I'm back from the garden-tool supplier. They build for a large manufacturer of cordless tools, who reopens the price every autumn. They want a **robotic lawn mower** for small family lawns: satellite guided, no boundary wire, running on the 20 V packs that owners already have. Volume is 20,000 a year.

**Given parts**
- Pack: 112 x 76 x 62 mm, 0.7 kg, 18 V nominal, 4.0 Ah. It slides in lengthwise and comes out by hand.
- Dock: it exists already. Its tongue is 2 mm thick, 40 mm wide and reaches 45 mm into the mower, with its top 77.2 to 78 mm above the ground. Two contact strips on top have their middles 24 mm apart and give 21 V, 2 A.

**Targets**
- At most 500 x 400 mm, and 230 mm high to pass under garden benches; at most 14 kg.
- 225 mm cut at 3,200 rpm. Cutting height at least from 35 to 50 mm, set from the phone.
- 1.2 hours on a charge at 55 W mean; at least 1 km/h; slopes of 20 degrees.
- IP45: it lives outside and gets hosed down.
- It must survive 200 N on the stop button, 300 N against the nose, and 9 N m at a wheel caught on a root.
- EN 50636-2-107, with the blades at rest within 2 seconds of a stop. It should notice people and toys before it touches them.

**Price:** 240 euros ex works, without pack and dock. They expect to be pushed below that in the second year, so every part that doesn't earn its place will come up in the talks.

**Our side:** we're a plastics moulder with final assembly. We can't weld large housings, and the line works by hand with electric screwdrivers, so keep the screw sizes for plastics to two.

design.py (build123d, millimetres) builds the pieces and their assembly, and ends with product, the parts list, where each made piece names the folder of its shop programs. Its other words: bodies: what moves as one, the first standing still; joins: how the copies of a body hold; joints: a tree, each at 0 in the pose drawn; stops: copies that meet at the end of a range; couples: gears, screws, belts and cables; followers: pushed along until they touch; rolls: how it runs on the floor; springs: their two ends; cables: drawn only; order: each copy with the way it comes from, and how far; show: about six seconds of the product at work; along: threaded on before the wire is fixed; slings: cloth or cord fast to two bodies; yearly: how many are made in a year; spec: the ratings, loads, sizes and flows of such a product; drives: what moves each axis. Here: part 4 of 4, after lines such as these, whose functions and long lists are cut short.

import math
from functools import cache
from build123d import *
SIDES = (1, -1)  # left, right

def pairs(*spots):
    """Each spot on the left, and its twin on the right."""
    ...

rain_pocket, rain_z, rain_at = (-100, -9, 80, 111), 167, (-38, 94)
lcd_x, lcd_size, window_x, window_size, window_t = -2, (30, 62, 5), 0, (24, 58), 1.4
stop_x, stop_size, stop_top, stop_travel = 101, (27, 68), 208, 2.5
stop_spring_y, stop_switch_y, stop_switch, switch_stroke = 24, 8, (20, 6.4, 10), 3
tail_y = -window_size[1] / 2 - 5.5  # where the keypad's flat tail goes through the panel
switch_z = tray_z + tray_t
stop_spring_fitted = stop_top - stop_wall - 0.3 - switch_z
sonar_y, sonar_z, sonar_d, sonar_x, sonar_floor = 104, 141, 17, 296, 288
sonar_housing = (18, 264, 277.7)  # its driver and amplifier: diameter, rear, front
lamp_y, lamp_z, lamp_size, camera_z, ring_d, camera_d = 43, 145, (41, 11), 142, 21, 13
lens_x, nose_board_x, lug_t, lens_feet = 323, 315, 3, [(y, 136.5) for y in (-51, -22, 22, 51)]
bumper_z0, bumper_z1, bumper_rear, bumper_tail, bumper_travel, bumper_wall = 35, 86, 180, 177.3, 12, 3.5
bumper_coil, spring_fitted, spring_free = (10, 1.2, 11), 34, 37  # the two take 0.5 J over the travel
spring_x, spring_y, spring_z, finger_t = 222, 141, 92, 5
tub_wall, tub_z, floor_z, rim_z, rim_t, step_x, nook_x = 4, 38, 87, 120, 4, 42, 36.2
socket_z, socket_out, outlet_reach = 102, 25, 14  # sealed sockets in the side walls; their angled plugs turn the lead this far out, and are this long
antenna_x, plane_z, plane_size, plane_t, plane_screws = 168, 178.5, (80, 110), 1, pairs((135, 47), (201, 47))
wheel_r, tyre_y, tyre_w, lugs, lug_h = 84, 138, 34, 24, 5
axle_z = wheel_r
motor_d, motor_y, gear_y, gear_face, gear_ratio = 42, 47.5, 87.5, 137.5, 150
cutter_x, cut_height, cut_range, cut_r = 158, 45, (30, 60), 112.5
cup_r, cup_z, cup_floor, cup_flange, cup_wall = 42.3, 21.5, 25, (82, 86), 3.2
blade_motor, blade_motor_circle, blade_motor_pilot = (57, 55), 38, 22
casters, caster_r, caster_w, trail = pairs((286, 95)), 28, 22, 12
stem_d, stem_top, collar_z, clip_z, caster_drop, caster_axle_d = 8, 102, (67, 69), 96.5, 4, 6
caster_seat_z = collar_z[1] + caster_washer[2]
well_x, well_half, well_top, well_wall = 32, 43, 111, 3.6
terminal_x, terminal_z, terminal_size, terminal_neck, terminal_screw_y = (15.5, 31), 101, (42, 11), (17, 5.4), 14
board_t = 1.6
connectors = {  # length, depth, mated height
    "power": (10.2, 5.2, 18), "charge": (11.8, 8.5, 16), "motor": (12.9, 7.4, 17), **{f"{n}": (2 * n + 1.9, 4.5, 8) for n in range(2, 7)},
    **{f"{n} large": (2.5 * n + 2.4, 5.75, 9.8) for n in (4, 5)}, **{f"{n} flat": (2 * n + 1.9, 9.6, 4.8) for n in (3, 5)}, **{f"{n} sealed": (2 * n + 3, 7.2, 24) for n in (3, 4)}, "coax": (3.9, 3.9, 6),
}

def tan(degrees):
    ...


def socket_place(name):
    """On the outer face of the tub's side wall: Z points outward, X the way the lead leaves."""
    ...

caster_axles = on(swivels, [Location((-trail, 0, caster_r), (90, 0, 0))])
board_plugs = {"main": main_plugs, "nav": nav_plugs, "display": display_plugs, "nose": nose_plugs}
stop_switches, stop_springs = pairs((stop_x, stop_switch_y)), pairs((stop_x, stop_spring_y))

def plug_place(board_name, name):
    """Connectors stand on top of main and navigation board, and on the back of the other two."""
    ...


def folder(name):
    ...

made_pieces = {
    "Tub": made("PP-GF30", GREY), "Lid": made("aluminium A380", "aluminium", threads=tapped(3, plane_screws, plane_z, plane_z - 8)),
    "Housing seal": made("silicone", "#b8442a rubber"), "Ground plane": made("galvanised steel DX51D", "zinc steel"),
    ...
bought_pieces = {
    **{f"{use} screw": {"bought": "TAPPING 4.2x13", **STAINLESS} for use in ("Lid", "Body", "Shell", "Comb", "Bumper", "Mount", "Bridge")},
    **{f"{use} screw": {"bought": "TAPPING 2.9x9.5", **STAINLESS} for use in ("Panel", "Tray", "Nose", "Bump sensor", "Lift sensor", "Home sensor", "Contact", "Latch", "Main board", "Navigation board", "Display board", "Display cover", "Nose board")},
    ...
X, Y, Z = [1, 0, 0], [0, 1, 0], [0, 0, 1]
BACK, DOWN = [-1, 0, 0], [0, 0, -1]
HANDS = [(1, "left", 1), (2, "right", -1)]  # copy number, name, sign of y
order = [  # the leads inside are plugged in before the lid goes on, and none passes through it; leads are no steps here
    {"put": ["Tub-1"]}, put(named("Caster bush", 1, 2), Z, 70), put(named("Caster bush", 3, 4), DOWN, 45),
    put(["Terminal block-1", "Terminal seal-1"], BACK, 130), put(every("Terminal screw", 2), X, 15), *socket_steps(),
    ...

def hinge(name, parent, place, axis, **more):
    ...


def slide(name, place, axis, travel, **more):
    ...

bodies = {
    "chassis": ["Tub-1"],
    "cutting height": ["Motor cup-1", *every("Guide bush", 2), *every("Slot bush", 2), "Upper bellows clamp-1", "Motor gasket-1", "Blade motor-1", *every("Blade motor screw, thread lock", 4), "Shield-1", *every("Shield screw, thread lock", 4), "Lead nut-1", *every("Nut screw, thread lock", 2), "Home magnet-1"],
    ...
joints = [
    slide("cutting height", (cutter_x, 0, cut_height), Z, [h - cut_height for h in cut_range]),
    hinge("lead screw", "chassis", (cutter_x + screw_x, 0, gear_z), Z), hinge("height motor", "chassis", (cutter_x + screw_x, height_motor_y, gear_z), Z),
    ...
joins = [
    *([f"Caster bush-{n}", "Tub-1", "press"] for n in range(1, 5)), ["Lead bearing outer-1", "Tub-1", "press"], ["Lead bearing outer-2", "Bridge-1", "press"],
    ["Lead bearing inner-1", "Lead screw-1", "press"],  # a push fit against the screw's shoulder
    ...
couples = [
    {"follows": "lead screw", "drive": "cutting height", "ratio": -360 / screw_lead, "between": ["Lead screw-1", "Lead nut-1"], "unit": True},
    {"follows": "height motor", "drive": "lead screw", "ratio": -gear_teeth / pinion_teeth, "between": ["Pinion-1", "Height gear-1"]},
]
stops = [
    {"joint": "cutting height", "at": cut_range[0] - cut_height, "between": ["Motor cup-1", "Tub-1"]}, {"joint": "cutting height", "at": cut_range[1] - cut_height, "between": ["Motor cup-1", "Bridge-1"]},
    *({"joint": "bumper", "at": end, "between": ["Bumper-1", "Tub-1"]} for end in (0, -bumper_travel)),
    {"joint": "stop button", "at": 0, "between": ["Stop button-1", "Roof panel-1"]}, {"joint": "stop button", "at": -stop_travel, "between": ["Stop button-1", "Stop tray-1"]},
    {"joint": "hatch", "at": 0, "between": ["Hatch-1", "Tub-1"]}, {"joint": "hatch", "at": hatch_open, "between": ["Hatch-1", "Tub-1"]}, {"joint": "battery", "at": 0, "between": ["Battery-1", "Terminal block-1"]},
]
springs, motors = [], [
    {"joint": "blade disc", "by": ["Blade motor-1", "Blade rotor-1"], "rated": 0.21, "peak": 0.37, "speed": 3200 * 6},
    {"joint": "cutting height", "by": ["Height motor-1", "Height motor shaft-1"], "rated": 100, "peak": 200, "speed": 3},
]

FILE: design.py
for (n, side, s), caster, bump, stop in zip(HANDS, casters, pairs((spring_x, spring_y)), stop_springs):
    bodies[f"{side} wheel"] = [f"{part}-{n}" for part in ("Gearbox output", "Wheel bearing inner", "Wheel hub", "Wheel", "Tyre", "Wheel washer", "Wheel screw, thread lock", "Wheel cover")]
    bodies[f"{side} rotor"] = [f"Drive rotor-{n}"]
    bodies[f"{side} caster"] = [f"{part}-{n}" for part in ("Caster fork", "Caster stem", "Caster axle", "Axle clip", "Stem clip", "Stem magnet", "Caster washer")]
    bodies[f"{side} caster wheel"] = [f"Caster wheel-{n}"]
    bodies[f"{side} stop switch"] = [f"Stop switch plunger-{n}"]
    joints += [hinge(f"{side} wheel", "chassis", (0, s * (tyre_y + tyre_w / 2), axle_z), Y), hinge(f"{side} rotor", "chassis", (0, s * gear_y, axle_z), Y),
               hinge(f"{side} caster", "chassis", (*caster, floor_z), Z, type="turn-slide", range=[-caster_drop, 0], lifted=True),  # its spring pushes it down when the nose is lifted
               hinge(f"{side} caster wheel", f"{side} caster", caster_axles[n - 1].position, Y), slide(f"{side} stop switch", (stop_x + 3, s * stop_switch_y, switch_z), Z, [-switch_stroke, 0])]
    joins += [[f"{a}-{n}", f"{b}-{n}", how] for a, b, how in (("Wheel bearing outer", "Motor mount", "press"), ("Wheel bearing inner", "Gearbox output", "press"),  # push fits, the outer ring shut in
                                                              ("Shaft seal", "Motor mount", "press"), ("Tyre", "Wheel", "overmould"), ("Contact receptacle", "Charging contact", "press"),
                                                              ("Ultrasonic sensor", "Sensor sleeve", "press"), ("Wheel cover", "Wheel", "snap"), ("Caster stem", "Caster fork", "press"), ("Stem magnet", "Caster stem", "glue"), ("Axle clip", "Caster axle", "snap"), ("Stem clip", "Caster stem", "snap"))]
    joins += [[f"{a}-{n}", b, how] for a, b, how in (("Guide bush", "Motor cup-1", "press"), ("Slot bush", "Motor cup-1", "press"), ("Strain relief", "Display cover-1", "press"),
                                                     ("Guide rod", "Tub-1", "press"), ("Bumper magnet", "Bumper-1", "glue"), ("Sensor sleeve", "Nose surround-1", "press"), ("Stop switch", "Stop tray-1", "press"))]
    couples.append({"follows": f"{side} rotor", "drive": f"{side} wheel", "ratio": gear_ratio, "between": [f"Drive rotor-{n}", f"Gearbox output-{n}"], "unit": True})
    springs += [{"copy": f"Bumper spring-{n}", "from": ["chassis", [*bump, spring_z]], "to": ["bumper", [spring_x + spring_fitted, bump[1], spring_z]]},
                {"copy": f"Caster spring-{n}", "from": ["chassis", [*caster, floor_z]], "to": [f"{side} caster", [*caster, caster_seat_z]]},
                {"copy": f"Stop spring-{n}", "from": ["chassis", [*stop, switch_z]], "to": ["stop button", [*stop, switch_z + stop_spring_fitted]]}]
    motors.append({"joint": f"{side} wheel", "by": [f"Drive motor-{n}", f"Drive rotor-{n}"], "rated": 4.5, "peak": 9, "speed": 35 * 6})


# ================================================================ Wiring
def lead(d, finish, *corners):
    """A cable on the chassis: straight runs between the corners, bent at a little over three diameters."""
    points = [Vector(c) for c in corners]
    ways = [(b - a).normalized() for a, b in zip(points, points[1:])]
    stations = [(points[0], ways[0])]
    for p, a, b in zip(points[1:], ways, ways[1:]):
        reach = 3.2 * d * tan(a.get_angle(b) / 2)
        stations += [(p - a * reach, a)] * ((p - a * reach - stations[-1][0]).dot(a) > 0.5) + [(p + b * reach, b)]
    stations += [(points[-1], ways[-1])] * ((points[-1] - stations[-1][0]).dot(ways[-1]) > 0.05)
    return {"d": d, "finish": f"{finish} rubber", "through": [["chassis", [round(v, 2) for v in p], [round(v, 3) for v in way]] for p, way in stations]}


def plug(board_name, name, rise):
    """Where a cable leaves its plug, and its first corner."""
    high = connectors[board_plugs[board_name][name][0]][2]
    return [(plug_place(board_name, name) * Pos(0, 0, high + step)).position for step in (0, rise)]


def outlet(name, run, aside=0.0):
    """Where a lead leaves its angled plug outside the tub, and its first corner."""
    return [(socket_place(name) * Pos(outlet_reach + step, aside, socket_out)).position for step in (0, run)]


def pigtail(name, run=11):
    """Where a socket's lead leaves it inside the tub, and its first corner."""
    return [(socket_place(name) * Pos(0, 0, -tub_wall - 12 - step)).position for step in (0, run)]


def lane(s, z):
    """The way forward over the wing, outside the tub's side wall."""
    return [(x, s * y, z) for x, y in ((140, 125), (215, 125), (250, 120), (264, 107))]


def blade_lead():
    """It hangs in a loop that takes up the cutter's stroke."""
    top, cable = cut_height + cup_floor + blade_motor[1], lead(4, "black", *plug("main", "blade", 13), (66, 10, 146.6), (71, 9, 141.6))
    cable["through"] += [["cutting height", [104, 0, top + 8], [0.87, 0, 0.5]], ["cutting height", [cutter_x - 33, 0, top + 13], X], ["cutting height", [cutter_x - 20, 0, top], DOWN]]
    return cable


# Supply rails
#   VBAT  18 V (21 V full) from the pack on 1.5 mm2 leads, through an XT30 plug and a 25 A blade fuse: 3 A mean, 9 A with every drive at its rating, 16 A with all at their peaks.
#         The dock gives 21 V 2 A through the two contacts, a 3 A fuse, a MOSFET, a diode and a shunt. The controller charges only between 0 and 45 C at the pack's thermistor, and ends at 0.2 A.
#   VSYS  VBAT behind a 2 A fuse and the power latch, or the dock's supply. The on/off key closes the latch and the controller holds it; it lets go at the key, when idle, or when the pack is low.
#   VMOT  VBAT behind the 30 A stop relay, whose coil current runs from VSYS through a 1 A fuse and both stop switches in series: the button cuts all four drives, and the controller holds the relay off
#         until a key restarts the mower. A 47 ohm resistor charges the rail before the relay closes. When it opens, the brake resistor takes the disc's energy within two seconds;
#         the controller reads the rail, and a contact that has not opened locks the mower out.
#   +12V  from VSYS by a linear regulator, for the nine gate drivers.
#   +5V   1.5 A from the main board's step-down converter: Hall encoders and navigation board, and, each through a self-resetting fuse, camera, nose board and display board.
#   +3V3  from a linear regulator on each board: controllers, receiver, antenna, display.
# Drives and inputs
#   Wheel motors (1.8 A rated, 3.6 A peak) and blade motor (4.5 A, 8 A peak): three half bridges each on the main board; phases (0.5 mm2) and Hall encoder in one sleeve each.
#   Each of these has a shunt and an amplifier. At the peak current one of the controller's comparators shuts the bridge through its timer's break input, without the program;
#   the same signal limits the braking current and shows a blocked wheel or caster.
#   Height motor (0.15 A at 100 N): H-bridge on the main board that limits it to 0.32 A, with its encoder in a six-core cable. Home sensor: main board.
#   Every lead that leaves the tub does so by a sealed socket in a side wall: stop switches, display board, nose board, charging contacts, camera and antenna.
#   Ultrasonic, lift and bump sensors and the lamps: nose board. Keypad and rain sensor: display board. Antenna and camera: navigation board. There is no holding brake and no fan.
under_lid, over_lid, neck_x = 136.5, 170, well_x + well_wall
cables = [
    *(lead(3, colour, (neck_x, y, terminal_z), (57, y, terminal_z), (57, y, 145), (48, y - 20, 145), (48, y - 20, 134.6)) for colour, y in (("red", 0.2), ("black", -4.2))),
    lead(2, "grey", (neck_x, 5, terminal_z), (57, 5, terminal_z), (57, 5, 132.6), *plug("main", "thermistor", 8)[::-1]),
    blade_lead(),
    lead(4, "grey", (219.7, -34.3, 104), (201, -52, 104), (199, -80, 104), (125, -80, 104), (75, -63, 138), *plug("main", "height", 13.4)[::-1]),
    lead(2, "grey", (182, 40, 162.3), (135, 40, 162.3), (105, 64, 142), *plug("main", "home", 17.4)[::-1]),
    lead(3, "grey", *plug("main", "nav", 10), (70, 33, 134.6), *plug("nav", "link", 10)[::-1]),
    # from the boards to the sealed sockets
    lead(3, "grey", *pigtail("display"), (58, 72, under_lid), *plug("main", "display", 10.1)[::-1]),
    lead(3, "grey", *pigtail("nose"), (100, 73, 124), (70, 78, under_lid), *plug("main", "nose", 10.1)[::-1]),
    lead(3, "red", *pigtail("stop"), (58, -72, 134.6), *plug("main", "stop", 10)[::-1]),
    lead(3.2, "red", *pigtail("charge"), (100, -73, 144), *plug("main", "charge", 11.4)[::-1]),
    lead(3, "black", *pigtail("camera", 10), (84, -72, 122), *plug("nav", "camera", 14.4)[::-1]),
    lead(2, "black", *pigtail("antenna", 10), (84, 68, 115), *plug("nav", "antenna", 9.4)[::-1]),
    # from their plugs to what lies outside the tub
    lead(3.2, "grey", *outlet("display", 30), (57, 104, over_lid), (57, 40, over_lid), (57, 16, 164.6), (36.8, 16, 164.6)),
    lead(3, "black", *outlet("antenna", 12), (84, 97, 160), (84, 88, over_lid + 1), (100, 50, over_lid + 1), (124, 42, 185), (antenna_x, 42, 185), (antenna_x, 24.2, 185)),
    lead(3.2, "black", outlet("nose", 0)[0], *lane(1, 101.6), (262, 94, 101.6), (262, 94, 127), (268, 50, 150), *plug("nose", "link", 14)[::-1]),
    lead(3.2, "black", *outlet("camera", 8), (122, -125, 116), *lane(-1, 102), (262, -94, 102), (262, -94, 127), (268, -40, camera_z), (274, 0, camera_z), (nose_board_x + board_t, 0, camera_z)),
    lead(2.4, "black", *outlet("charge", 6, 1.2), *lane(-1, 95), (265.5, -86, 95), (274, -73, 95), (286, -54, 95), (285, -36, 95), (285, -22, 95)),
    lead(2.4, "red", *outlet("charge", 6, -1.2), *lane(-1, 98), (265.5, -86, 98), (274, -73, 98), (286, -54, 98), (290, -28, 98), (290, -10, 98), (285, -3, 95), (285, 2, 95)),
    lead(0.3, "grey", (window_x, tail_y, 186), (window_x, tail_y, 175), (window_x, -47, 171), (window_x, -47, 162), (window_x, -43.5, 162), (window_x, -41, 166), (window_x, -38, 166)),  # the keypad's flat tail
    lead(3.2, "grey", (rain_at[0] + 5, rain_at[1], 161.5), (-4, rain_at[1], 161.5), (-4, 66, 164.6), (-4, 44.8, 164.6)),
]
for s, side in zip(SIDES, ("left", "right")):
    cables += [
        lead(4, "black", (0, s * (motor_y + 13), 107.2), (0, s * 88, 107.2), (0, s * 88, 146.6), *plug("main", side, 13)[::-1]),
        lead(2.4, "red", (stop_x - stop_switch[0] / 2, s * stop_switch_y, 183), (70, s * stop_switch_y, 183), (57 - 1.2 * s, -30, over_lid + 2), (57 - 1.2 * s, -104, over_lid + 2), *outlet("stop", 30, -1.2 * s)[::-1]),
        lead(2.4, "black", (271, s * (sonar_y - sonar_housing[0] / 2), sonar_z), (271, s * 80, sonar_z), (274, s * 58, 150), *plug("nose", f"sonar {side}", 6)[::-1]),
        lead(2, "grey", (281.5, s * 78, 104.8), (270, s * 75, 104.8), (270, s * 75, 134), *plug("nose", f"lift {side}", 12)[::-1]),
        lead(2, "grey", (214, s * 131.5, 92.3), (220, s * 125, 92.3), *lane(s, 92.3)[2:], (261, s * 87, 92.3), (261, s * 87, 131), *plug("nose", f"bump {side}", 18)[::-1]),
    ]

product = {
    "name": "Robotic lawn mower",
    "yearly": 20000,
    "pieces": {**{name: {"folder": folder(name), **piece} for name, piece in made_pieces.items()}, **bought_pieces},
    "bodies": bodies,
    "joins": joins,
    "joints": joints,
    "stops": stops,
    "couples": couples,
    "followers": [{"joint": f"{side} stop switch", "between": [f"Stop switch plunger-{n}", "Stop button-1"], "toward": 1} for n, side, _ in HANDS],
    "springs": springs,
    "slings": [["Bellows-1", "chassis", "cutting height"]],  # a rubber bellows, which keeps its folds at the highest cut
    "drives": motors,
    "rolls": {"along": X, "wheels": [[f"{side} {what}", f"{piece}-{n}"] for n, side, _ in HANDS for what, piece in (("wheel", "Tyre"), ("caster wheel", "Caster wheel"))]},
    "cables": cables,
    "order": order,
    "show": [
        {"move": {"cutting height": 15, "blade disc": -540}, "seconds": 0.8},
        {"move": {"cutting height": -15, "blade disc": -1440}, "seconds": 1},
        {"move": {"roll": 500, "blade disc": -4320}, "seconds": 2.2, "steady": True},
        {"move": {"bumper": -bumper_travel, "blade disc": -4680}, "seconds": 0.3},
        {"move": {"roll": 0, "bumper": 0, "cutting height": 0, "blade disc": -6480}, "seconds": 1.6},
        {"move": {"stop button": -stop_travel}, "seconds": 0.3},
    ],
    "spec": {
        "size": [450, 360, None],
        "grams": 12500, "volts": 18, "rpm": 3200, "use": "vehicle, outdoor, wet",
        "ip": 45, "watts": 55, "run_hours": 1.2,
        "loads": [{"joint": "stop button", "newtons": 200}, {"joint": "bumper", "newtons": 300}, *({"joint": f"{side} wheel", "newton_metres": 9} for _, side, _ in HANDS)],
    },
}
